We want a rolling kitchen trolley for people in small flats who have run out of worktop. It has a wooden top that lifts off to carry to the table, two pull-out baskets below it, and a tray at the bottom with hooks at one end. Plan on 30,000 a year. It has to park in a space 750 by 500 mm with everything that sticks out, and roll under a breakfast bar with 880 mm clear. People chop on it standing, so the top shouldn't be lower than 700 mm. Keep the whole thing under 11 kg and the loose top under 1.5 kg.

Loads: 10 kg on the top, 10 kg in the tray, 5 kg spread in each basket, 1 kg on each of three hooks. It must stay put while someone works on it, and take a 75 N push on its end without bending. A full basket should come out at least 150 mm for under 25 N and then stop. It mustn't fall out, but it should lift out for washing. The trolley mustn't tip over with both baskets out and full. Shut baskets stay shut when it's tilted 15 degrees over a door sill. The lower one should take jars 200 mm tall. Everything gets wiped with a wet cloth.

It ships flat, and the buyer builds it with two hand tools. Aim for 30 euros ex works. We're a wire and sheet-metal housewares shop. There's money for one large press tool, the rest must be small, and nobody will be fitting parts by hand, so it has to go together as it comes.

---

**What the brief really loads**

Full, the trolley weighs about 43 kg: 10 of its own, 30 on the four levels and 3 on the hooks. That is little for steel. The hard cases are sideways and outward: a 75 N push on the end, and a full basket hanging out of a light, narrow stand.

I settle on a tray of 600 x 400 mm and a top at 797 mm. That leaves room in the parking space for hooks and swinging castors, and 83 mm under the bar.

**A frame that packs flat and still doesn't sway**

A fully welded frame would be stiff, but it ships as a box of air. Loose posts and rails pack flattest, but leave the buyer to set the basket spacing. I take the middle way: two posts and two rails are welded into a ladder for each end, and the tray and top frame join the ladders.

A diagonal brace would block the baskets at the front, and at the back it would be one more part to pay for and fit, so I let the joints at the tray resist the push. Taking the top as a hinge, each post foot sees 75/4 N x 611 mm = 11.5 N m. Tube of 19 x 1 mm has a section modulus of 242 mm³, so it carries 47 MPa against 235. The tubes then lean 3 mm. A 16 x 1 mm tube would also be strong enough, but would lean 5 mm, which feels loose under a knife.

**Clamping a thin tray between two tubes**

Each upright is split at the tray. A long M6 screw runs up through the leg and the floor into the post above, so the floor is squeezed between two tube ends. A post running right through would need a collar and a bigger hole.

To keep that joint closed under 11.5 N m takes about 4.3 kN of preload, or some 5.2 N m on the hexagon key (0.2 x 4.3 kN x 6 mm). That is about 75 N at the end of a 70 mm arm, and it loads the thread to 214 MPa, which a class 8.8 screw takes easily.

The 1 mm floor can't take this moment alone. Spread round the 60 mm edge of the tube it is 190 N mm per mm, or about 1,150 MPa. A 3 mm gusset under each corner brings that to about 130 MPa and leads it to the walls. A 2 mm tray wouldn't cure it, and would add 2.7 kg and break the mass limit.

**Castors ahead of the legs**

Castors in line with the legs would hold the trolley at rest: with both baskets out and full and the board off, about 9 N m would be left. But with the brakes on, a 13 N pull on the upper basket against its stop would lift the back wheels, a little less than the 14 N that slides a full basket.

So the two legs at each end are welded to a foot bar, which carries the front castor 50 mm ahead of its leg and the back one 25 mm inside. That leaves 19 N m, and the back wheels stay down up to 27 N (19.4 N m / 0.71 m). The back castors come in to keep the trolley under 500 mm deep and to clear the leg screws. The front ones can swing out 75 mm beyond the tray, where a foot can meet them; a toe guard is still to be worked out.

With all 43 kg on the front pair, and both turned forward, a bar carries 212 N x 67 mm = 14 N m. Flat steel of 25 x 6 mm takes that at about 130 MPa beside the screw's hole.

**Threads in thin tube**

A 1 mm wall can't hold a thread, so both ends of each post get a flanged M6 nut, cold headed from C10C. A 3 mm flange keeps the weld off the seating face, and a spigot backs the seam, which is TIG welded all round on a rotator. Each nut gives 9.25 mm of thread. An M8 nut of the same form is welded on the foot bar above each castor. At 30,000 trolleys that is 240,000 M6 and 120,000 M8 nuts a year, enough to pay for heading.

**Baskets that slide without runners**

Ball runners would glide better, but two pairs would eat too much of 30 euros. Instead, the 4 mm rim of each basket lies on the lower flange of a folded channel, coat on coat, with 1.5 mm of play a side.

I take friction as 0.25. A full basket weighs 5.6 kg, so it slides at 55 N x 0.25 = 14 N. Flat rails would hold it shut only to 14 degrees. A 1 mm hump with 15 degree ramps, just in front of the rim's back wire, raises that to 22 degrees and the opening pull to 22 N. Ramps of 20 degrees would need just over 25 N.

**Stopping at 172 mm, and not falling out**

The rails end 180 mm from the middle. At 172 mm of draw the basket's centre is still inside them, so it lies level. Lugs on the rim then meet a tongue 6.4 mm high, folded from the lower flange.

A basket that is lifted as it is pulled could pass one stop, so a second tongue hangs 6.2 mm from the upper flange. The channel is 11.6 mm high inside, so the tips overlap by 1 mm and no straight pull passes both. The upper one sits 16 mm further forward, which lets two hands lift the basket over the first and lower it under the second. Lugs at both ends let it go in either way round.

**Wire sizes**

With the basket drawn, the front of the rim is 159 mm beyond the rail's mouth. A quarter of the 50 N at that lever is 2.0 N m. A 4 mm wire alone would carry 316 MPa, so the basket wire is S355; S235 would yield. Side rods of the same wire and a 2.5 mm mesh take a share. The rods sink 1 mm into the rim at their welds, against 0.3 mm elsewhere, because those welds carry the overhang.

**The top and its seat**

The top frame is two U-bent flat bars, 16 x 4 mm, whose ends meet inside 120 mm sleeves of flat tube. The sleeves cover the joints and give a thicker grip for pushing. Corner plates inside the frame take one M6 screw into each post.

The flat screw heads are also the board's seat, so its load goes straight down the posts. They lie 7 mm below the frame's top. The 9 mm board drops into that well with 2 mm of play and can't slide off.

Oak-faced plywood weighs about 1.2 kg at this size. 12 mm would be over 1.5 kg, and solid oak costs more and swells. Two notches give finger room beside the sleeves.

The plates' slots are 9 mm along the rails, to take up welding error, but only 6.6 mm across. Round 9 mm holes would let each post lean in 1.6 mm at the upper rail, more than the basket's play.

**How it is made**

The one large press tool goes to the tray: 1 mm DC01, drawn 50 mm deep, with 35 mm corners and a beaded rim. Gussets, corner plates and lugs are small blanks. Rails come from a progressive die, with punches changed over for the other hand. Tubes are sawn square, foot bars are cropped and punched from flat steel, frame bars and wire are bent, and basket crossings are resistance welded. The board is routed and sealed. The hooks are moulded in glass-filled nylon and clip over the tray's bead.

All made steel is powder coated after welding, at 80 micrometres, with threads masked. Castors (50 mm wheels, M8 stems, 35 kg each, two braked, on opposite corners) and the screws are bought.

**Building it**

The buyer sets a ladder on the tray, holds a foot bar with its two legs under it, drives a long screw up through each leg with a 4 mm hexagon key, and repeats this at the other end. Then come the castors, tightened into the foot bars with a 14 mm spanner. The top frame goes on with the same key. Baskets, hooks and board follow.

**Check against the brief**

- Parking space: met, about 650 x 480 mm of the 750 x 500, with hooks and castors at any swing.
- Height: met, 797 mm, between 700 and 880.
- Mass: met, 10.3 kg of 11, plus under 0.2 of coat (tray 2.7, top frame 1.3, baskets, board and tubes 1.2 each, foot bars 1.0, castors 0.5, the rest 1.2). The board is 1.2 kg of its 1.5.
- Top, 10 kg: met, 2.7 MPa in the board with the load in the middle, and about 10 if a 100 mm strip along a long edge takes it alone; plywood breaks at 30 or more.
- Tray, 10 kg: met, about 32 MPa in the floor when spread, and about 100 under a single 100 mm pot in the middle, against 140 for DC01.
- Baskets, 5 kg spread: to be tested. The rim's margin is thin, and with the whole load piled at the front I expect the worst mesh welds to just reach yield; thicker mesh wire is to be worked out for that.
- Hooks, 1 kg: about 15 MPa over the bead (10 N x 17 mm / 11.5 mm³); the clip's hold is to be tested.
- 75 N push: tubes 47 MPa, end bars about 100, gussets about 130, or 210 where a braked front castor adds 7 N m through its leg (45 N x 91 mm + 37.5 N x 78 mm). On a full trolley some 130 N on that wheel also bends the leg forward (130 N x 67 mm = 9 N m, square to the other 18.5), which brings the gusset to about 230. All come out below yield, the last only just: 2% on an assumed even spread doesn't show it. The gussets must go to 4 mm, which gives about 130 for 0.1 kg more. The screwed joints are to be tested, since they rely on the buyer's tightening and nothing locks the threads; if they loosen, the screws need a locking patch.
- Staying put: two brakes; their grip on a kitchen floor is to be tested. If they slip, the hard wheels need soft treads.
- Draw: met, 172 mm against 150.
- Pull: 22 N at a friction of 0.25, but just over 25 N at 0.3. To be tested on coated parts, with flatter ramps if it's too stiff.
- Staying shut: 22 degrees at 0.25, but only about 13 if friction falls to 0.1. To be tested, with steeper ramps if it slides.
- Falling out and lifting out: met as drawn. The basket has 1.2 mm to spare over the lower stop, a little less when coated.
- Tipping: met at rest. With both baskets out and full, about 22 N m still holds it down, or 19 with the board off. With the brakes on, it takes a pull of some 31 N on the upper basket against its stop to lift the back wheels, or 27 N with the board off. A harder tug still lifts them. That stays open: the stops need a buffer, and the client must say what tug to allow for. Backward it holds less, as the back castors stand further in: about 14 N m when empty (101 N x 137 mm). A push of some 17 N at the height of the top, or about 220 N down on its back edge, then lifts the front wheels. Someone working can push that hard, so the back wheels must stand further back, perhaps on castors that don't swivel.
- Jars: met, 230 mm above the lower basket's floor for jars of 200.
- Wet cloth: coated steel and sealed board; the tray's narrow bead is harder to coat inside, so rust there isn't ruled out until it gets a dipped primer.
- Flat pack, two tools: met, a stack about 280 mm high (tray 53, ladders 66, top frame 19, board 9, baskets 130, with feet and castors inside them), one key and one spanner.
- No hand fitting: slots and play absorb the error, though with frame and rim at their limits the upper basket's play can fall to about 0.2 mm a side.
- Cost: not costed, so 30 euros isn't shown; quotes are needed before tools are ordered. Rails without runners, faced plywood and sawn stock tube serve it.

design.py (build123d, millimetres) builds the pieces and their assembly, and ends with product, the parts list, where each made piece names the folder of its shop programs. Its other words: bodies: what moves as one, the first standing still; joins: how the copies of a body hold; joints: a tree, each at 0 in the pose drawn; stops: copies that meet at the end of a range; followers: pushed along until they touch; rolls: how it runs on the floor; order: each copy with the way it comes from, and how far; show: about six seconds of the product at work; along: threaded on before the wire is fixed; carries: the load of its use; yearly: how many are made in a year; spec: the ratings, loads, sizes and flows of such a product.

FILE: design.py
"""Kitchen trolley: a lift-off top board, two sliding wire baskets, a tray with hooks, four castors."""
from math import cos, radians, sin, tan

from build123d import *


STEEL, SHEET, HEADING = "mild steel S235", "steel DC01", "cold-heading steel C10C"
WIRE_STEEL = "structural steel S355"

# Posts and legs
HEIGHT = 795
POST_X, POST_Y = 275, 175  # from the middle to a post's axis
TUBE_D = 19
TUBE_WALL = 1
TRAY_Z = 172  # underside of the tray

# Post ends: flanged nuts, welded in
FLANGE_T, SPIGOT_D = 3, 16.6  # the flange keeps the seam off the seating face, and the spigot backs its root
NUT_L = 10
CASTOR_THREAD, CASTOR_PITCH = 8, 1.25  # M8, in the nuts on the foot bars
TOP_THREAD, TOP_PITCH = 6, 1  # M6, at both ends of a post
NUT_LEAD, END_R = 0.75, 0.5
ROOT_R = 0.2  # at the spigot's root, within its play: the tube's whole end lies on the flange

# Top screws (bought): furniture connector bolts M6 x 20, whose flat heads are the board's seat
SCREW_L, SCREW_NECK_D, SCREW_NECK_L, SCREW_HEAD_D, SCREW_HEAD_H, SCREW_KEY, SCREW_SOCKET = 20, 5.3, 2, 14.5, 2, 4, 2.6
FOOT_SCREW_L, FOOT_SCREW_THREAD = 110, 30  # a longer one, part threaded, runs up through each leg into its post

# Tray
TRAY_L, TRAY_W, TRAY_H, TRAY_R = 600, 400, 50, 35  # outside of the wall
TRAY_T = 1
FLOOR_R = 2  # inside radius at the foot of the wall
BEAD_W, BEAD_H = 3.2, 4.5
TRAY_HOLE = 7  # for the foot screws, also in the gussets and foot bars
GUSSET_LEG, GUSSET_T = 90, 3  # plates under the corners lead the posts' sway into the walls

# Foot bars: they carry the castors further forward than the legs, so that a pull on a drawn basket doesn't lift the back wheels
FOOT_W, FOOT_T, FOOT_HOLE = 25, 6, 9  # the hole is for a castor's stem
CASTOR_FRONT, CASTOR_BACK = -225, 150  # from the middle to a castor's axis

# Top frame
FRAME_L, FRAME_W, FRAME_R = 590, 390, 30  # outside
BAR_H, BAR_T, BAR_R = 16, 4, 0.5
BAR_GAP = 1  # between the halves inside a sleeve
SLEEVE_L, SLEEVE_H, SLEEVE_T, SLEEVE_R = 120, 19, 7, 1.8
SLEEVE_WALL = 1.3
PLATE_LEG, PLATE_T, PLATE_TIP, PLATE_R = 80, 2, 5, 1.5
PLATE_DROP = 9  # below the frame's top
SLOT_W, SLOT_L = 6.6, 9  # along the rails: its width spaces the ladders for the baskets, its length takes up the weldments' error

# Top board
BOARD_T, BOARD_EDGE = 9, 1
BOARD_PLAY = 2  # a side, when it lies in its seat inside the frame
NOTCH_R, NOTCH_DEPTH = 68, 48
BOARD_AT, BOARD_SKEW, BOARD_TILT = (-66, 76), -25, 0.2

# Rails
RAIL_L, RAIL_H, RAIL_W, RAIL_T, RAIL_R, RAIL_END_R = 360, 14, 14, 1.2, 1.2, 2
TAB_Y, TAB_W, TAB_RELIEF, TAB_NOTCH = -82, 5, 1.4, 9.5
STAGGER = 16  # the upper notch lies ahead of the lower one, not opposite, so that a lug can be lowered between their tongues
# Two tongues rise from the lower flange's free edge and one hangs from the upper's, each listed as (bend, straight after it)
FRONT_STOP, UPPER_STOP = [(90, 5.2)], [(90, 5)]  # their tips overlap in height
BACK_Y, BACK_STOP = 158, [(15, 3.5), (-30, 6), (100, 8)]  # a hump 1 high keeps the basket shut against the upturned end

# Baskets
LEVELS = (473, 708)  # middle of the rim wire
STROKE = 172  # a drawn basket's middle stays inside the rails and the front posts
RIM_D, WIRE_D = 4, 2.5  # the side rods are rim wire
RIM_Y, RIM_R = 167, 6
RIM_PLAY, BUTT_X = 1.5, 130  # a side, in the rails; the hoop's one weld, on its back
LUG_W, LUG_L, LUG_T, LUG_R, LUG_CLEAR = 7.5, 12, 3, 1.5, 0.5  # two a side, centred on the rim wire, so that they clear the rail's mouth
LUG_BAY, LUG_WAIST = 8.4, 1  # leaves two projections for the weld on either long edge
SET_DOWN = 0.3  # how far wires sink into each other as they are welded
ROD_SET_DOWN = 1  # the side rods sink deeper into the rim, for their welds carry a drawn basket's overhang
DIP_TOP, DIP_FOOT, DIP_DEPTH = 114, 100, 27
ROD_X, ROD_L, ROD_CHAMFER = 245, 346, 0.3
DEPTH, WIRE_R, WIRE_TIP = 59, 5, 1
CROSS_COUNT, CROSS_PITCH, CROSS_LEAN = 13, 37, 13
LONG_COUNT, LONG_PITCH, LONG_LEAN = 7, 47, 15

# Hooks
HOOK_YS = (-5, -43, -81)
HOOK_W, HOOK_T, HOOK_DRAFT, HOOK_R = 12, 2.4, 1, 0.3
HOOK_CLIP = 20  # the leg inside the tray, which keeps the hook from rocking off
HOOK_PIP_D, HOOK_PIP_H = 3, 0.4  # on its top face
HOOK_SPRING, HOOK_BARB, HOOK_GRIP, HOOK_PLAY = 1.6, 0.6, 0.2, 0.2  # a spring leg presses on the bead (its coat adds to the grip) and catches under it
HOOK_BROW, HOOK_ROOT, HOOK_KNEE, HOOK_TIP = (16, -3), (6.5, -30), (17, -36), (24, -27)  # out from the wall, up from the rim

# Castors (bought): wheel 50 x 21, stem M8 x 15
CASTOR_H, WHEEL_D, WHEEL_W, TRAIL, AXLE_D = 75, 50, 21, 17, 6
HEX_AF, HEX_H, CUP_D, CUP_H = 14, 8, 35, 6
RACE_H, FORK_W, FORK_T, FORK_EYE, SKIRT_H = 4, 32, 1.6, 8, 6
PEDAL_L, PEDAL_RISE, WING_W, WING_L, PEDAL_TILT = 48, 6, 15, 17, 42
STEM_L, KING_D, CASTOR_PLAY = 15, 10, 0.2

# Sizes that follow
CORNERS = [(-POST_X, -POST_Y), (POST_X, POST_Y), (-POST_X, POST_Y), (POST_X, -POST_Y)]  # the first two have braked castors
CASTORS = [(x, CASTOR_FRONT if y < 0 else CASTOR_BACK) for x, y in CORNERS]
PLATE_Z = HEIGHT - PLATE_DROP - PLATE_T  # top of a post
POST_Z = TRAY_Z + TRAY_T
POST_L = PLATE_Z - POST_Z - 2 * FLANGE_T
LEG_Z = TRAY_Z - GUSSET_T  # top of a leg
LEG_L = LEG_Z - CASTOR_H - FOOT_T
SLEEVE_X = (FRAME_L - BAR_T) / 2
BOARD_L, BOARD_W = (size - 2 * (BAR_T + BOARD_PLAY) for size in (FRAME_L, FRAME_W))
BOARD_R = FRAME_R - BAR_T - BOARD_PLAY
RAIL_X = POST_X - TUBE_D / 2
UPPER_Y = TAB_Y - STAGGER
RAIL_RISE = (RAIL_H - RIM_D) / 2 - RAIL_T  # the rail's middle above the rim's
RIM_X = RAIL_X - RAIL_T - RIM_PLAY - RIM_D / 2
LUG_X, LUG_Z = RIM_X - (RIM_D + LUG_W) / 2 + SET_DOWN, LUG_CLEAR - RIM_D / 2
LUG_Y = TAB_Y + RAIL_R + RAIL_T + STROKE + LUG_L / 2
ROD_Z = ROD_SET_DOWN - RIM_D
CROSS_XS = [(i - (CROSS_COUNT - 1) / 2) * CROSS_PITCH for i in range(CROSS_COUNT)]
FULL_XS = [x for x in CROSS_XS if abs(x) > DIP_TOP / 2]
SHORT_XS = [x for x in CROSS_XS if abs(x) < DIP_TOP / 2]
LONG_YS = [(i - (LONG_COUNT - 1) / 2) * LONG_PITCH for i in range(LONG_COUNT)]
DIP_Y = RIM_Y - DIP_DEPTH * tan(radians(CROSS_LEAN))
AXLE_Z = WHEEL_D / 2 - CASTOR_H
UP = (Align.CENTER, Align.CENTER, Align.MIN)
DOWN = (Align.CENTER, Align.CENTER, Align.MAX)


def tube(length):
    with BuildPart() as part:
        with BuildSketch():
            Circle(TUBE_D / 2)
            Circle(TUBE_D / 2 - TUBE_WALL, mode=Mode.SUBTRACT)
        extrude(amount=length)
    return part.part


def make_post():
    return tube(POST_L)


def make_leg():
    return tube(LEG_L)


def tube_end(length):
    """A flange that seats on z = 0, and above it a spigot for the tube."""
    with BuildPart() as end:
        Cylinder(TUBE_D / 2, FLANGE_T, align=UP)
        Cylinder(SPIGOT_D / 2, length, align=UP)
        fillet(end.edges().filter_by(GeomType.CIRCLE).group_by(Axis.Z)[1].sort_by(SortBy.RADIUS)[0], ROOT_R)
        fillet([end.edges().filter_by(GeomType.CIRCLE).sort_by(Axis.Z)[i] for i in (0, -1)], END_R)
    return end.part


def tube_nut(thread):
    with BuildPart() as nut:
        add(tube_end(NUT_L))
        with Locations(Plane.XY.reverse()):
            CounterSinkHole(thread / 2, thread / 2 + NUT_LEAD, counter_sink_angle=90)
    return nut.part


def make_tube_nut_m8():
    return tube_nut(CASTOR_THREAD)


def make_tube_nut_m6():
    return tube_nut(TOP_THREAD)


def make_foot_bar():
    """It lies along the rails, with y = 0 midway between its two legs."""
    with BuildPart() as bar:
        with BuildSketch():
            with Locations((0, (CASTOR_FRONT + POST_Y) / 2)):
                SlotOverall(POST_Y - CASTOR_FRONT + FOOT_W, FOOT_W, rotation=90)
            with Locations((0, -POST_Y), (0, POST_Y)):
                Circle(TRAY_HOLE / 2, mode=Mode.SUBTRACT)
            with Locations((0, CASTOR_FRONT), (0, CASTOR_BACK)):
                Circle(FOOT_HOLE / 2, mode=Mode.SUBTRACT)
        extrude(amount=FOOT_T)
    return bar.part


def formed_tray():
    """Floor and wall, with a bead that turns outward and down."""
    curl_z = TRAY_H - BEAD_W / 2
    with BuildPart() as tray:
        with BuildSketch():
            RectangleRounded(TRAY_L, TRAY_W, TRAY_R)
        extrude(amount=curl_z)
        fillet(tray.edges().group_by(Axis.Z)[0], FLOOR_R + TRAY_T)
        mouth = tray.faces().sort_by(Axis.Z)[-1]
        offset(amount=-TRAY_T, openings=mouth)
        with BuildSketch(Plane.XZ):
            with Locations((TRAY_L / 2 - TRAY_T + BEAD_W / 2, curl_z)):
                Circle(BEAD_W / 2)
                Circle(BEAD_W / 2 - TRAY_T, mode=Mode.SUBTRACT)
                Rectangle(BEAD_W, BEAD_W, align=(Align.CENTER, Align.MAX), mode=Mode.SUBTRACT)
            with Locations((TRAY_L / 2 - TRAY_T + BEAD_W, curl_z)):
                Rectangle(TRAY_T, BEAD_H - BEAD_W / 2, align=Align.MAX)
        sweep(path=mouth.outer_wire())
    return tray.part


def make_tray():
    with BuildPart() as tray:
        add(formed_tray())
        with Locations(*CORNERS):
            Hole(TRAY_HOLE / 2)
    return tray.part


FRAME_PATH = [(-SLEEVE_X, BAR_GAP / 2, 0), (-SLEEVE_X, (FRAME_W - BAR_T) / 2, 0),
              (SLEEVE_X, (FRAME_W - BAR_T) / 2, 0), (SLEEVE_X, BAR_GAP / 2, 0)]


def make_frame_half():
    with BuildPart() as half:
        with BuildLine():
            FilletPolyline(*FRAME_PATH, radius=FRAME_R - BAR_T / 2)
        with BuildSketch(Plane(FRAME_PATH[0], x_dir=(1, 0, 0), z_dir=(0, 1, 0))):
            RectangleRounded(BAR_T, BAR_H, BAR_R)
        sweep()
    return half.part


def make_frame_sleeve():
    with BuildPart() as sleeve:
        with BuildSketch(Plane.XZ):
            RectangleRounded(SLEEVE_T, SLEEVE_H, SLEEVE_R)
            offset(amount=-SLEEVE_WALL, mode=Mode.SUBTRACT)
        extrude(amount=SLEEVE_L / 2, both=True)
    return sleeve.part


def corner_outline(reach, radius, leg):
    """Corners (x, y, radius) of a five-sided plate whose two legs lie at reach from a post's axis."""
    far = PLATE_TIP - leg
    return [(reach + x, reach + y, r) for x, y, r in
            [(0, 0, radius), (far, 0, PLATE_R), (far, -PLATE_TIP, PLATE_R), (-PLATE_TIP, far, PLATE_R), (0, far, PLATE_R)]]


PLATE_OUTLINE = corner_outline(FRAME_L / 2 - BAR_T - POST_X, FRAME_R - BAR_T, PLATE_LEG)
GUSSET_OUTLINE = corner_outline(TRAY_L / 2 - TRAY_T - FLOOR_R - POST_X, TRAY_R - TRAY_T - FLOOR_R, GUSSET_LEG)


def blank(corners, thickness):
    with BuildPart() as plate:
        with BuildSketch() as outline:
            Polygon(*[corner[:2] for corner in corners], align=None)
            for x, y, r in corners:
                fillet(outline.vertices().sort_by_distance((x, y))[0], r)
        extrude(amount=thickness)
    return plate.part


def make_corner_plate():
    """Two of the four are turned over, so that every slot runs along the rails."""
    with BuildPart() as plate:
        add(blank(PLATE_OUTLINE, PLATE_T))
        with BuildSketch():
            SlotOverall(SLOT_L, SLOT_W, rotation=90)
        extrude(amount=PLATE_T, mode=Mode.SUBTRACT)
    return plate.part


def make_tray_gusset():
    with BuildPart() as gusset:
        add(blank(GUSSET_OUTLINE, GUSSET_T))
        Hole(TRAY_HOLE / 2)
    return gusset.part


NOTCH_X = BOARD_L / 2 - NOTCH_DEPTH + NOTCH_R  # centre of a notch


def board_outline():
    with BuildSketch() as outline:
        RectangleRounded(BOARD_L, BOARD_W, BOARD_R)
        with GridLocations(2 * NOTCH_X, 0, 2, 1):
            Circle(NOTCH_R, mode=Mode.SUBTRACT)
        fillet(outline.vertices().filter_by(lambda v: 1 < abs(v.Y) < NOTCH_R), 2 * BOARD_EDGE)
    return outline.sketch


def make_top_board():
    with BuildPart() as board:
        extrude(board_outline(), BOARD_T)
        fillet(board.edges().filter_by(Plane.XY), BOARD_EDGE)
    return board.part


def tongue(root, folds):
    """A strip of the lower flange's free edge that runs backward from y = root and folds into the channel."""
    with BuildPart() as strip:
        with BuildSketch(Plane.YZ.offset(RAIL_W - TAB_W)):
            with BuildLine() as middle:
                at, way = Vector(root, (RAIL_T - RAIL_H) / 2), Vector(1, 0)
                for angle, straight in folds:
                    bend = JernArc(at, way, RAIL_R + RAIL_T / 2, angle)
                    way = bend % 1
                    at = Line(bend @ 1, bend @ 1 + way * straight) @ 1
            trace(middle.line, RAIL_T)
        extrude(amount=TAB_W)
    return strip.part


def make_rail():
    """The left one. The back of the web lies on x = 0, the channel opens to +x, and the front end is at -y."""
    with BuildPart() as rail:
        with BuildSketch(Plane.XZ) as section:
            Rectangle(RAIL_W, RAIL_H, align=(Align.MIN, Align.CENTER))
            fillet(section.vertices().group_by(Axis.X)[0], RAIL_R + RAIL_T)
            with Locations((RAIL_T, 0)):
                RectangleRounded(2 * RAIL_W, RAIL_H - 2 * RAIL_T, RAIL_R, align=(Align.MIN, Align.CENTER), mode=Mode.SUBTRACT)
        extrude(amount=RAIL_L / 2, both=True)
        fillet(rail.edges().filter_by(Axis.Z).group_by(Axis.X)[-1], RAIL_END_R)
        for root, length, way in ((UPPER_Y, TAB_NOTCH, 1), (TAB_Y, TAB_NOTCH, -1), (BACK_Y, RAIL_L, -1)):
            with BuildSketch():  # notch and relief round a tongue
                with Locations((RAIL_W - TAB_W - TAB_RELIEF, root)):
                    Rectangle(RAIL_W, length, align=Align.MIN)
                    Rectangle(TAB_RELIEF, TAB_RELIEF, align=(Align.MIN, Align.MAX))
            extrude(amount=way * RAIL_H, mode=Mode.SUBTRACT)
        add([tongue(UPPER_Y, UPPER_STOP).mirror(Plane.XY), tongue(TAB_Y, FRONT_STOP), tongue(BACK_Y, BACK_STOP)])
    return rail.part


def make_right_rail():
    return make_rail().mirror(Plane.YZ)


def bent_wire(points, d, radius):
    with BuildPart() as wire:
        with BuildLine() as path:
            FilletPolyline(*points, radius=radius)
        with BuildSketch(Plane(points[0], z_dir=Vector(points[1]) - Vector(points[0]))):
            Circle(d / 2)
        sweep(path=path.wire())
    return wire.part


def u_path(reach, height, floor, lean):
    """Corners (across, z) of a mesh wire whose legs lie against the inside of rim wire at +-reach."""
    a, apart = radians(lean), (RIM_D + WIRE_D) / 2 - SET_DOWN
    tip = reach - apart * cos(a) + WIRE_TIP * sin(a)
    top = height + apart * sin(a) + WIRE_TIP * cos(a)
    foot = tip - (top - floor) * tan(a)
    return [(-tip, top), (-foot, floor), (foot, floor), (tip, top)]


CROSS_PATH = [(0, y, z) for y, z in u_path(RIM_Y, 0, -DEPTH, CROSS_LEAN)]
SHORT_PATH = [(0, y, z) for y, z in u_path(DIP_Y, -DIP_DEPTH, -DEPTH, CROSS_LEAN)]
LONG_PATH = [(x, 0, z) for x, z in u_path(ROD_X, ROD_Z, -DEPTH - WIRE_D + SET_DOWN, LONG_LEAN)]
RIM_BACK = [(DIP_TOP / 2, RIM_Y, 0), (DIP_FOOT / 2, DIP_Y, -DIP_DEPTH), (-DIP_FOOT / 2, DIP_Y, -DIP_DEPTH), (-DIP_TOP / 2, RIM_Y, 0),
            (-RIM_X, RIM_Y, 0), (-RIM_X, -RIM_Y, 0)]
RIM_CORNERS = RIM_BACK + [(-x, -y, z) for x, y, z in RIM_BACK]


def make_basket_rim():
    """One closed hoop; its short sides slide in the rails."""
    with BuildPart() as rim:
        with BuildLine() as path:
            FilletPolyline(*RIM_CORNERS, radius=RIM_R, close=True)
        with BuildSketch(path.wire() ^ 0):
            Circle(RIM_D / 2)
        sweep(path=path.wire())
    return rim.part


LUG_OUTLINE = [(side * (LUG_W / 2 - inset), side * y, LUG_R) for side in (1, -1)
               for inset, y in ((0, -LUG_L / 2), (0, -LUG_BAY / 2), (LUG_WAIST, 0), (0, LUG_BAY / 2), (0, LUG_L / 2))]


def make_stop_lug():
    return blank(LUG_OUTLINE, LUG_T)


def make_side_rod():
    with BuildPart() as rod:
        Cylinder(RIM_D / 2, ROD_L, rotation=(90, 0, 0))
        chamfer(rod.edges().filter_by(GeomType.CIRCLE), ROD_CHAMFER)
    return rod.part


def make_cross_wire():
    return bent_wire(CROSS_PATH, WIRE_D, WIRE_R)


def make_short_wire():
    return bent_wire(SHORT_PATH, WIRE_D, WIRE_R)


def make_long_wire():
    return bent_wire(LONG_PATH, WIRE_D, WIRE_R)


def make_hook():
    """x runs out from the tray's wall, y up from its rim."""
    t, inner, under = HOOK_T, -TRAY_T, -BEAD_H - HOOK_PLAY
    grip = BEAD_W - TRAY_T - HOOK_GRIP
    catch, clear = grip - HOOK_BARB, BEAD_W - TRAY_T + HOOK_PLAY
    (bx, by), (rx, ry), (kx, ky), (tx, ty) = HOOK_BROW, HOOK_ROOT, HOOK_KNEE, HOOK_TIP
    step = (BEAD_W + t, t / 2)  # the clip stands above the top face
    clip = [step, (BEAD_W + t / 2, t), (inner - t, t), (inner - t, -HOOK_CLIP), (inner - t / 2, -HOOK_CLIP), (inner, t - HOOK_CLIP), (inner, 0)]
    hollow = [(BEAD_W - TRAY_T, 0), (bx - 1.3 * t, by - 0.6 * t), (clear + HOOK_SPRING + t / 2, ry + 1.7 * t), (clear + HOOK_SPRING, ry + 1.7 * t)]
    spring = [(clear + HOOK_SPRING, 3 * under), (grip + HOOK_SPRING, under), (grip + HOOK_SPRING, -t), (grip, -t), (grip, under),
              (catch, under - HOOK_BARB / 2), (clear, 3 * under)]  # a ramp: it seats on any bead, and a hand can pull the hook off
    heel = [(clear, ry + t / 2), (catch, ry), (rx - t, ry - 0.8 * t)]  # it leads the hook over the bead, and swings against the wall under load
    arm_and_lip = [(kx + t / 3, ky - 1.4 * t), (tx + 0.7 * t, ty - 0.6 * t), (tx, ty), (kx - t / 3, ky), (rx, ry), (bx, by)]
    with BuildPart() as hook:
        with BuildSketch() as profile:
            Polygon(*clip, *hollow, *spring, *heel, *arm_and_lip, align=None)
            fillet(profile.vertices(), HOOK_R)
        extrude(amount=HOOK_W / 2)
        draft(hook.faces().filter_by(Axis.Z, reverse=True), Plane.XY, HOOK_DRAFT)
        mirror(about=Plane.XY)
        top = Vector(HOOK_BROW) - Vector(step)
        with Locations(Plane(Vector(step) + top / 2, z_dir=(-top.Y, top.X, 0))):
            Cylinder(HOOK_PIP_D / 2, 2 * HOOK_PIP_H)
    return hook.part

def make_castor_head():
    """The hexagon seats on the foot bar at z = 0."""
    with BuildPart() as head:
        with Locations((0, 0, -HEX_H)):
            Cylinder(CUP_D / 2, CUP_H, align=DOWN)
        fillet(head.edges().sort_by(Axis.Z)[-1], CUP_H * 0.8)
        with Locations((0, 0, -HEX_H)):
            Cone(HEX_AF * 0.65, HEX_AF * 0.85, CUP_H / 3, align=DOWN, mode=Mode.SUBTRACT)
        with BuildSketch():
            RegularPolygon(HEX_AF / 2, 6, major_radius=False)
        extrude(amount=-HEX_H - CUP_H / 2)
        with Locations((0, 0, -HEX_H - CUP_H)):
            Cylinder(KING_D / 2, RACE_H + FORK_T + CASTOR_PLAY, align=DOWN)
        with Locations((0, 0, -HEX_H - CUP_H - RACE_H - FORK_T - CASTOR_PLAY)):
            Cylinder(KING_D * 0.8, FORK_T, align=DOWN)  # the king pin's riveted end
        Cylinder(CASTOR_THREAD / 2, STEM_L, align=UP)
        chamfer(head.edges().sort_by(Axis.Z)[-1], CASTOR_PITCH * 0.6)
    return head.part


AXLE_PLANE = Plane((TRAIL, 0, AXLE_Z), x_dir=(1, 0, 0), z_dir=(0, 1, 0))


def make_castor_fork():
    """It trails toward +x."""
    top, back = -HEX_H - CUP_H - RACE_H, TRAIL + FORK_EYE
    with BuildPart() as fork:
        for inset, mode in ((0, Mode.ADD), (FORK_T, Mode.SUBTRACT)):
            with BuildSketch(Plane.XY.offset(top - inset)):
                Circle(FORK_W / 2 - inset)
                Rectangle(back, FORK_W - 2 * inset, align=(Align.MIN, Align.CENTER))
            extrude(amount=-CASTOR_H, mode=mode)
        with BuildSketch(Plane.XZ) as side:
            Polygon((back, top), (-FORK_W, top), (-FORK_W, top - SKIRT_H), (-FORK_W / 6, top - SKIRT_H),
                    (TRAIL - FORK_EYE / 2, AXLE_Z - FORK_EYE), (back, AXLE_Z - FORK_EYE), align=None)
            fillet(side.vertices().filter_by(lambda v: v.Y < top - 1 and v.X > -FORK_W), FORK_EYE * 0.9)
        extrude(amount=FORK_W, both=True, mode=Mode.INTERSECT)
        with BuildPart(mode=Mode.ADD) as race:
            with Locations((0, 0, top)):
                Cylinder(CUP_D / 2, RACE_H - CASTOR_PLAY / 2, align=UP)
            fillet(race.edges().filter_by(GeomType.CIRCLE), RACE_H / 3)
        Hole(KING_D / 2 + CASTOR_PLAY / 2)
        with Locations(AXLE_PLANE):
            Cylinder(AXLE_D / 2, FORK_W + 4 * FORK_T)
        for side in (-1, 1):  # the axle's heads; a brake pedal fits under the one at +y
            with Locations(AXLE_PLANE.offset(side * (FORK_W / 2 + 1.5 * FORK_T))):
                Cylinder(AXLE_D * 0.8, FORK_T - CASTOR_PLAY)
    return fork.part

def make_castor_wheel():
    with BuildPart() as wheel:
        with Locations(AXLE_PLANE):
            Cylinder(WHEEL_D / 2, WHEEL_W)
            fillet(wheel.edges().filter_by(GeomType.CIRCLE), WHEEL_W / 10)
            Cylinder(WHEEL_D * 0.4, WHEEL_W, mode=Mode.SUBTRACT)
            Cylinder(WHEEL_D * 0.4, WHEEL_W * 0.6)
            Cylinder(AXLE_D * 1.2, FORK_W - 2 * FORK_T - 2 * CASTOR_PLAY)
            Cylinder(AXLE_D / 2 + CASTOR_PLAY / 2, FORK_W, mode=Mode.SUBTRACT)
    return wheel.part


def make_castor_pedal():
    """A rocker on the axle with a wing at each end, drawn released."""
    thick = FORK_T - CASTOR_PLAY / 2
    with BuildPart() as pedal:
        with BuildSketch():
            Circle(FORK_EYE)
            with Locations((0, -PEDAL_RISE)):
                Rectangle(PEDAL_L, 2 * thick, align=(Align.CENTER, Align.MIN))
            make_hull()
        extrude(amount=thick)
        with BuildSketch(Plane.XZ.offset(PEDAL_RISE)) as wings:
            with GridLocations(PEDAL_L - WING_W, 0, 2, 1):
                Rectangle(WING_W, WING_L, align=(Align.CENTER, Align.MIN))
            fillet(wings.vertices().group_by(Axis.Y)[-1], WING_W * 0.45)
        extrude(amount=-thick)
        Hole(AXLE_D / 2 + CASTOR_PLAY / 2)
    return AXLE_PLANE.offset(FORK_W / 2 + CASTOR_PLAY / 4).location * Rot(0, 0, -PEDAL_TILT) * pedal.part


def connector_bolt(length, neck):
    with BuildPart() as screw:
        Cylinder(SCREW_HEAD_D / 2, SCREW_HEAD_H, align=UP)
        chamfer(screw.edges().sort_by(Axis.Z)[-1], SCREW_HEAD_H * 0.45, SCREW_HEAD_H * 0.8)
        Cylinder(SCREW_NECK_D / 2, neck, align=DOWN)
        with Locations((0, 0, -neck)):
            Cylinder(TOP_THREAD / 2, length - neck, align=DOWN)
        chamfer(screw.edges().sort_by(Axis.Z)[0], TOP_PITCH * 0.6)
        with BuildSketch(Plane.XY.offset(SCREW_HEAD_H)):
            RegularPolygon(SCREW_KEY / 2, 6, major_radius=False)
        extrude(amount=-SCREW_SOCKET, mode=Mode.SUBTRACT)
    return screw.part


def make_top_screw():
    return connector_bolt(SCREW_L, SCREW_NECK_L)


def make_foot_screw():
    return connector_bolt(FOOT_SCREW_L, FOOT_SCREW_L - FOOT_SCREW_THREAD)


if __name__ == "__main__":
    post, leg, nut_m8, nut_m6, foot_bar = make_post(), make_leg(), make_tube_nut_m8(), make_tube_nut_m6(), make_foot_bar()
    half, sleeve, plate, screw, foot_screw = make_frame_half(), make_frame_sleeve(), make_corner_plate(), make_top_screw(), make_foot_screw()
    rail, right_rail, gusset, hook = make_rail(), make_right_rail(), make_tray_gusset(), make_hook()
    rim, lug, rod = make_basket_rim(), make_stop_lug(), make_side_rod()
    cross_wire, short_wire, long_wire = make_cross_wire(), make_short_wire(), make_long_wire()
    head, fork, wheel, pedal = make_castor_head(), make_castor_fork(), make_castor_wheel(), make_castor_pedal()
    flip = Rot(180, 0, 0)
    corners = [Pos(x, y) * Rot(0, 0, turn) for (x, y), turn in zip(CORNERS, (180, 0, 90, 270))]
    castors = [Pos(x, y, CASTOR_H) * Rot(0, 0, 90) for x, y in CASTORS]
    board_z = HEIGHT + (SLEEVE_H - BAR_H) / 2 - (BOARD_AT[0] + SLEEVE_X - SLEEVE_T / 2 + SLEEVE_R) * tan(radians(BOARD_TILT))
    assembly = Compound(children=[
        Pos(0, 0, TRAY_Z) * make_tray(),  # Tray-1
        *[Pos(0, 0, LEG_Z) * place * gusset for place in corners],  # Tray gusset
        *[Pos(x, y, POST_Z + FLANGE_T) * post for x, y in CORNERS],  # Post
        *[Pos(x, y, CASTOR_H + FOOT_T) * leg for x, y in CORNERS],  # Leg
        *[Pos(x, 0, CASTOR_H) * foot_bar for x in (-POST_X, POST_X)],  # Foot bar
        *[Pos(x, y, CASTOR_H + FOOT_T) * nut_m8 for x, y in CASTORS],  # Tube nut M8
        *[Pos(x, y, z) * turn * nut_m6 for z, turn in ((PLATE_Z, flip), (POST_Z, Rot(0, 0, 0))) for x, y in CORNERS],  # Tube nut M6
        *[Pos(x, y, CASTOR_H) * flip * foot_screw for x, y in CORNERS],  # Foot screw
        *[Pos(-RAIL_X, 0, z + RAIL_RISE) * rail for z in LEVELS],  # Rail
        *[Pos(RAIL_X, 0, z + RAIL_RISE) * right_rail for z in LEVELS],  # Right rail
        *[Pos(0, 0, HEIGHT - BAR_H / 2) * Rot(0, 0, turn) * half for turn in (180, 0)],  # Frame half
        *[Pos(x, 0, HEIGHT - BAR_H / 2) * sleeve for x in (-SLEEVE_X, SLEEVE_X)],  # Frame sleeve
        *[Pos(x, y, PLATE_Z + PLATE_T * (x * y < 0)) * Rot(180 * (y < 0), 180 * (x < 0), 0) * plate for x, y in CORNERS],  # Corner plate
        *[Pos(x, y, PLATE_Z + PLATE_T) * screw for x, y in CORNERS],  # Top screw
        Pos(*BOARD_AT, board_z) * Rot(0, BOARD_TILT, BOARD_SKEW) * make_top_board(),  # Top board-1
        *[Pos(0, 0, z) * rim for z in LEVELS],  # Basket rim
        *[Pos(x, y, z + LUG_Z) * lug for z in LEVELS for x in (-LUG_X, LUG_X) for y in (LUG_Y, -LUG_Y)],  # Stop lug
        *[Pos(x, 0, z + ROD_Z) * rod for z in LEVELS for x in (-ROD_X, ROD_X)],  # Side rod
        *[Pos(x, 0, z) * cross_wire for z in LEVELS for x in FULL_XS],  # Cross wire
        *[Pos(x, 0, z) * short_wire for z in LEVELS for x in SHORT_XS],  # Short wire
        *[Pos(0, y, z) * long_wire for z in LEVELS for y in LONG_YS],  # Long wire
        *[Plane((-TRAY_L / 2, y, TRAY_Z + TRAY_H), x_dir=(-1, 0, 0), z_dir=(0, 1, 0)).location * hook for y in HOOK_YS],  # Hook
        *[place * head for place in castors[:2]],  # Brake castor head
        *[place * fork for place in castors[:2]],  # Brake castor fork
        *[place * wheel for place in castors[:2]],  # Brake castor wheel
        *[place * pedal for place in castors[:2]],  # Brake castor pedal
        *[place * head for place in castors[2:]],  # Castor head
        *[place * fork for place in castors[2:]],  # Castor fork
        *[place * wheel for place in castors[2:]],  # Castor wheel
    ])


def copies(name, *numbers):
    return [f"{name}-{n}" for n in numbers]


def of_basket(name, count, basket):
    return copies(name, *range(basket * count + 1, (basket + 1) * count + 1))


def made(folder, material, **more):
    return {"folder": folder, "material": material, "finish": "#1b1b1d paint", **more}


def thread(male, d, pitch, start, end):
    return [{"male": male, "d": d, "pitch": pitch, "from": [0, 0, start], "to": [0, 0, end]}]


FOUR = (1, 2, 3, 4)
pieces = {
    "Tray": made("tray", SHEET),
    "Tray gusset": made("tray_gusset", STEEL),
    "Post": made("post", STEEL),
    "Leg": made("leg", STEEL),
    "Tube nut M8": made("tube_nut_m8", HEADING, threads=thread(False, CASTOR_THREAD, CASTOR_PITCH, NUT_LEAD, NUT_L)),
    "Tube nut M6": made("tube_nut_m6", HEADING, threads=thread(False, TOP_THREAD, TOP_PITCH, NUT_LEAD, NUT_L)),
    "Foot bar": made("foot_bar", STEEL),
    "Rail": made("rail", STEEL),
    "Right rail": made("right_rail", STEEL),
    "Frame half": made("frame_half", STEEL),
    "Frame sleeve": made("frame_sleeve", STEEL),
    "Corner plate": made("corner_plate", STEEL),
    "Basket rim": made("basket_rim", WIRE_STEEL),
    "Stop lug": made("stop_lug", STEEL),
    "Side rod": made("side_rod", WIRE_STEEL),
    "Cross wire": made("cross_wire", WIRE_STEEL),
    "Short wire": made("short_wire", WIRE_STEEL),
    "Long wire": made("long_wire", WIRE_STEEL),
    "Top board": made("top_board", "plywood", finish="oak"),  # oak faced
    "Hook": made("hook", "PA6-GF30", finish="#1b1b1d plastic"),
    "Top screw": {"bought": f"furniture connector bolt M{TOP_THREAD} x {SCREW_L}, {SCREW_KEY} mm hex socket, zinc steel", "material": "zinc steel",
                  "finish": "zinc steel", "grams": 5.5, "threads": thread(True, TOP_THREAD, TOP_PITCH, -SCREW_L, -SCREW_NECK_L)},
    "Foot screw": {"bought": f"furniture connector bolt M{TOP_THREAD} x {FOOT_SCREW_L}, class 8.8, {SCREW_KEY} mm hex socket, zinc steel",
                   "material": "zinc steel", "finish": "zinc steel", "grams": 21,
                   "threads": thread(True, TOP_THREAD, TOP_PITCH, -FOOT_SCREW_L, FOOT_SCREW_THREAD - FOOT_SCREW_L)},
}
for kind, unit in (("Castor", "swivel castor 50 x 21, M8 x 15, 35 kg"), ("Brake castor", "swivel castor 50 x 21, M8 x 15, side brake, 35 kg")):
    zinc = {"bought": unit, "material": "zinc steel", "finish": "zinc steel"}
    pieces[f"{kind} head"] = {**zinc, "grams": 35, "threads": thread(True, CASTOR_THREAD, CASTOR_PITCH, 0, STEM_L)}
    pieces[f"{kind} fork"] = {**zinc, "grams": 55}
    pieces[f"{kind} wheel"] = {"bought": unit, "material": "PP", "finish": "black plastic", "grams": 28}
pieces["Brake castor pedal"] = {**zinc, "grams": 10}

bodies = {"frame": ["Tray-1"]}
joins = [[hook, "Tray-1", "snap"] for hook in copies("Hook", 1, 2, 3)]
joins += [["Top board-1", under, "rests"] for under in ("Frame sleeve-1", "Frame half-1", "Frame half-2")]
joints, stops, groups, followers = [], [], [], []

# Tray: TIG stitches along each gusset's two legs, at the foot of the wall
joins += [[gusset, "Tray-1", "weld"] for gusset in copies("Tray gusset", *FOUR)]
groups.append({"group": "tray", "steps": [{"put": ["Tray-1"]}, {"put": copies("Tray gusset", *FOUR), "from": [0, 0, -1], "travel": 20}]})

# Ladders: each nut is butt welded all round, through the tube's whole wall (TIG with filler, on a rotator),
# and the seam is dressed flush; MIG tacks behind the rails
for side, posts, rails in (("left", (1, 3), copies("Rail", 1, 2)), ("right", (2, 4), copies("Right rail", 1, 2))):
    joins += [[f"Tube nut M6-{nut}", f"Post-{n}", "weld"] for n in posts for nut in (n, n + 4)]  # top and foot
    joins += [[rail, f"Post-{n}", "weld"] for rail in rails for n in posts]
    groups.append({"group": f"{side} ladder", "steps": [
        {"put": copies("Post", *posts)},
        {"put": copies("Tube nut M6", *[n + 4 for n in posts]), "from": [0, 0, -1], "travel": 20},
        {"put": copies("Tube nut M6", *posts), "from": [0, 0, 1], "travel": 20},
        {"put": rails, "from": [1 if side == "left" else -1, 0, 0], "travel": 30}]})
# Feet: MIG welded, the legs all round their lower ends, then the castors' nuts with a stitch on either side
for bar, side, legs in ((1, "left", (1, 3)), (2, "right", (2, 4))):
    joins += [[f"{part}-{n}", f"Foot bar-{bar}", "weld"] for part in ("Leg", "Tube nut M8") for n in legs]
    groups.append({"group": f"{side} foot", "steps": [
        {"put": [f"Foot bar-{bar}"]},
        {"put": copies("Leg", *legs), "from": [0, 0, 1], "travel": 20},
        {"put": copies("Tube nut M8", *legs), "from": [0, 0, 1], "travel": 20}]})

# Top frame: MIG welded, with the corner plates' slots on the jig's oblong pins; the plates from below, along their straight legs, clear of the posts
joins += [[f"Frame sleeve-{s}", f"Frame half-{h}", "weld"] for s in (1, 2) for h in (1, 2)]
joins += [[f"Corner plate-{n}", f"Frame half-{1 if y < 0 else 2}", "weld"] for n, (x, y) in zip(FOUR, CORNERS)]
groups.append({"group": "top frame", "steps": [
    {"put": ["Frame half-1"]},
    {"put": copies("Frame sleeve", 1, 2), "from": [0, 1, 0], "travel": SLEEVE_L},
    {"put": ["Frame half-2"], "from": [0, 1, 0], "travel": SLEEVE_L},
    {"put": copies("Corner plate", *FOUR), "from": [0, 0, -1], "travel": 20}]})

# Baskets: resistance welded at every crossing, the mesh first; its ends are cropped square, below the rim's top.
# Where there is a mat press the mesh is welded flat and formed in one stroke; here each wire is bent beforehand
# A basket lies on the lower flanges by its weight. Pulled, its back rides over the humps, and at last its back lugs meet the front stops.
# It has lugs at both ends, and so fits either way round. A lug or back rim that tips over the front stops meets the upper stops.
# To take it out, lift it level over the front stops and lower it to pass under the upper ones: once for the lugs, once for the back rim.
BACK_PLAY, ROCK = 1.3, 1.2  # from the shut rim to the back stop; degrees until the back rim meets the upper flanges
HUMP_LIFT, STOP_LIFT, STOP_STEP = 1.2, 5.8, 14  # up to clear the humps, further up to clear the front stops, and forward over them
OVER_STOP = [[0, 0, STOP_LIFT], [0, -STOP_STEP, 0], [0, 0, -STOP_LIFT]]
WAY_OUT = [[0, 0, HUMP_LIFT], [0, -STROKE, 0], *OVER_STOP, [0, LUG_Y + LUG_L - RIM_Y + RIM_D, 0], *OVER_STOP, [0, -TRAY_W / 2, 0]]
BASKETS, loads = ("lower basket", "upper basket"), []
for b, (name, z) in enumerate(zip(BASKETS, LEVELS)):
    rim, rail = f"Basket rim-{b + 1}", f"Rail-{b + 1}"
    lugs, rods = of_basket("Stop lug", 4, b), of_basket("Side rod", 2, b)  # left first, and back before front
    longs = of_basket("Long wire", LONG_COUNT, b)
    crosses = of_basket("Cross wire", len(FULL_XS), b) + of_basket("Short wire", len(SHORT_XS), b)
    bodies[name] = [rim, *lugs, *rods, *longs, *crosses]
    joins += [[rim, c, "weld"] for c in lugs + rods + crosses] + [[a, c, "weld"] for a in longs for c in rods + crosses]
    joints.append({"name": name, "type": "turn-slide", "on": "frame", "moves": name, "at": [0, -RAIL_L / 2, z - RIM_D / 2], "axis": [0, -1, 0],
                   "about": [1, 0, 0], "range": {"slide": [-BACK_PLAY, STROKE], "turn": [0, ROCK]}, "lifts_off": True})
    followers.append({"joint": f"{name}.turn", "between": [rim, rail], "toward": -1})
    stops += [{"joint": f"{name}.slide", "at": end, "between": [copy, rail]} for end, copy in ((-BACK_PLAY, rim), (STROKE, lugs[0]))]
    loads.append({"on": longs + crosses, "newtons": 50})
    groups.append({"group": f"{name} rim", "steps": [
        {"put": [rim]},
        {"put": lugs[:2], "from": [1, 0, 0], "travel": 20},
        {"put": lugs[2:], "from": [-1, 0, 0], "travel": 20}]})
    groups.append({"group": name, "steps": [
        {"put": longs},
        {"put": crosses, "from": [0, 0, 1], "travel": 80},
        {"put": [f"@{name} rim"], "from": [0, 0, -1], "travel": 80},
        {"put": rods, "from": [0, 0, -1], "travel": 80}]})

castor_steps, wheels = [], []
for i, (x, y) in enumerate(CASTORS):
    n, braked = i + 1, i < 2
    unit = {part: f"{'Brake castor' if braked else 'Castor'} {part}-{i % 2 + 1}" for part in ("head", "fork", "wheel", "pedal")[:3 + braked]}
    axle = {"type": "hinge", "on": f"fork {n}", "at": [x, y + TRAIL, WHEEL_D / 2], "axis": [1, 0, 0]}
    bodies.update({f"{part} {n}": [copy] for part, copy in unit.items() if part != "head"})
    joints += [{"name": f"swivel {n}", "type": "hinge", "on": "frame", "moves": f"fork {n}", "at": [x, y, CASTOR_H], "axis": [0, 0, 1]},
               {"name": f"wheel {n}", "moves": f"wheel {n}", **axle}]
    if braked:
        joints.append({"name": f"brake {n}", "moves": f"pedal {n}", **axle, "range": [-PEDAL_TILT, 0], "holds_by": [unit["pedal"], unit["fork"]]})
    wheels.append([f"wheel {n}", unit["wheel"]])
    castor_steps.append({"put": list(unit.values()), "from": [0, 0, -1], "travel": 30})

product = {
    "name": "Kitchen trolley", "yearly": 30000,
    "pieces": pieces, "bodies": bodies, "joins": joins, "joints": joints, "stops": stops, "followers": followers,
    "rolls": {"along": [0, -1, 0], "wheels": wheels},
    "order": [
        *groups,
        {"put": ["@tray"]},
        {"put": ["@left ladder"], "from": [0, 0, 1], "travel": 70},
        {"put": ["@left foot"], "from": [0, 0, -1], "travel": 30},
        {"put": copies("Foot screw", 1, 3), "from": [0, 0, -1], "travel": 120},
        {"put": ["@right ladder"], "from": [0, 0, 1], "travel": 70},
        {"put": ["@right foot"], "from": [0, 0, -1], "travel": 30},
        {"put": copies("Foot screw", 2, 4), "from": [0, 0, -1], "travel": 120},
        *castor_steps,  # a 14 spanner on a castor's hexagon tightens its stem into the foot bar's nut
        {"put": ["@top frame"], "from": [0, 0, 1], "travel": 30},
        {"put": copies("Top screw", *FOUR), "from": [0, 0, 1], "travel": 30},
        *[{"put": [f"@{name}"], "path": WAY_OUT} for name in BASKETS],
        {"put": copies("Hook", 1, 2, 3), "from": [0, 0, 1], "travel": 45},
        {"put": ["Top board-1"], "from": [0, 0, 1], "travel": 30}],
    "show": [
        {"move": {"roll": 250}, "seconds": 1.5},
        {"move": {"brake 1": -PEDAL_TILT, "brake 2": -PEDAL_TILT}, "seconds": 0.5},
        {"move": {"upper basket.slide": STROKE - 5}, "seconds": 1.2},
        {"move": {"upper basket.slide": 0, "lower basket.slide": STROKE - 5}, "seconds": 1.4},
        {"move": {"lower basket.slide": 0}, "seconds": 1.2}],
    "carries": [{"on": ["Top board-1"], "newtons": 100}, {"on": ["Tray-1"], "newtons": 100}, *loads,
                {"on": copies("Hook", 1, 2, 3), "newtons": 30}],
    "spec": {"size": [None, None, HEIGHT + BOARD_T], "grams": 10300,
             "loads": [{"on": "Frame sleeve-1", "newtons": 75, "way": [1, 0, 0]}]},  # a push that makes the braked wheels slip
}
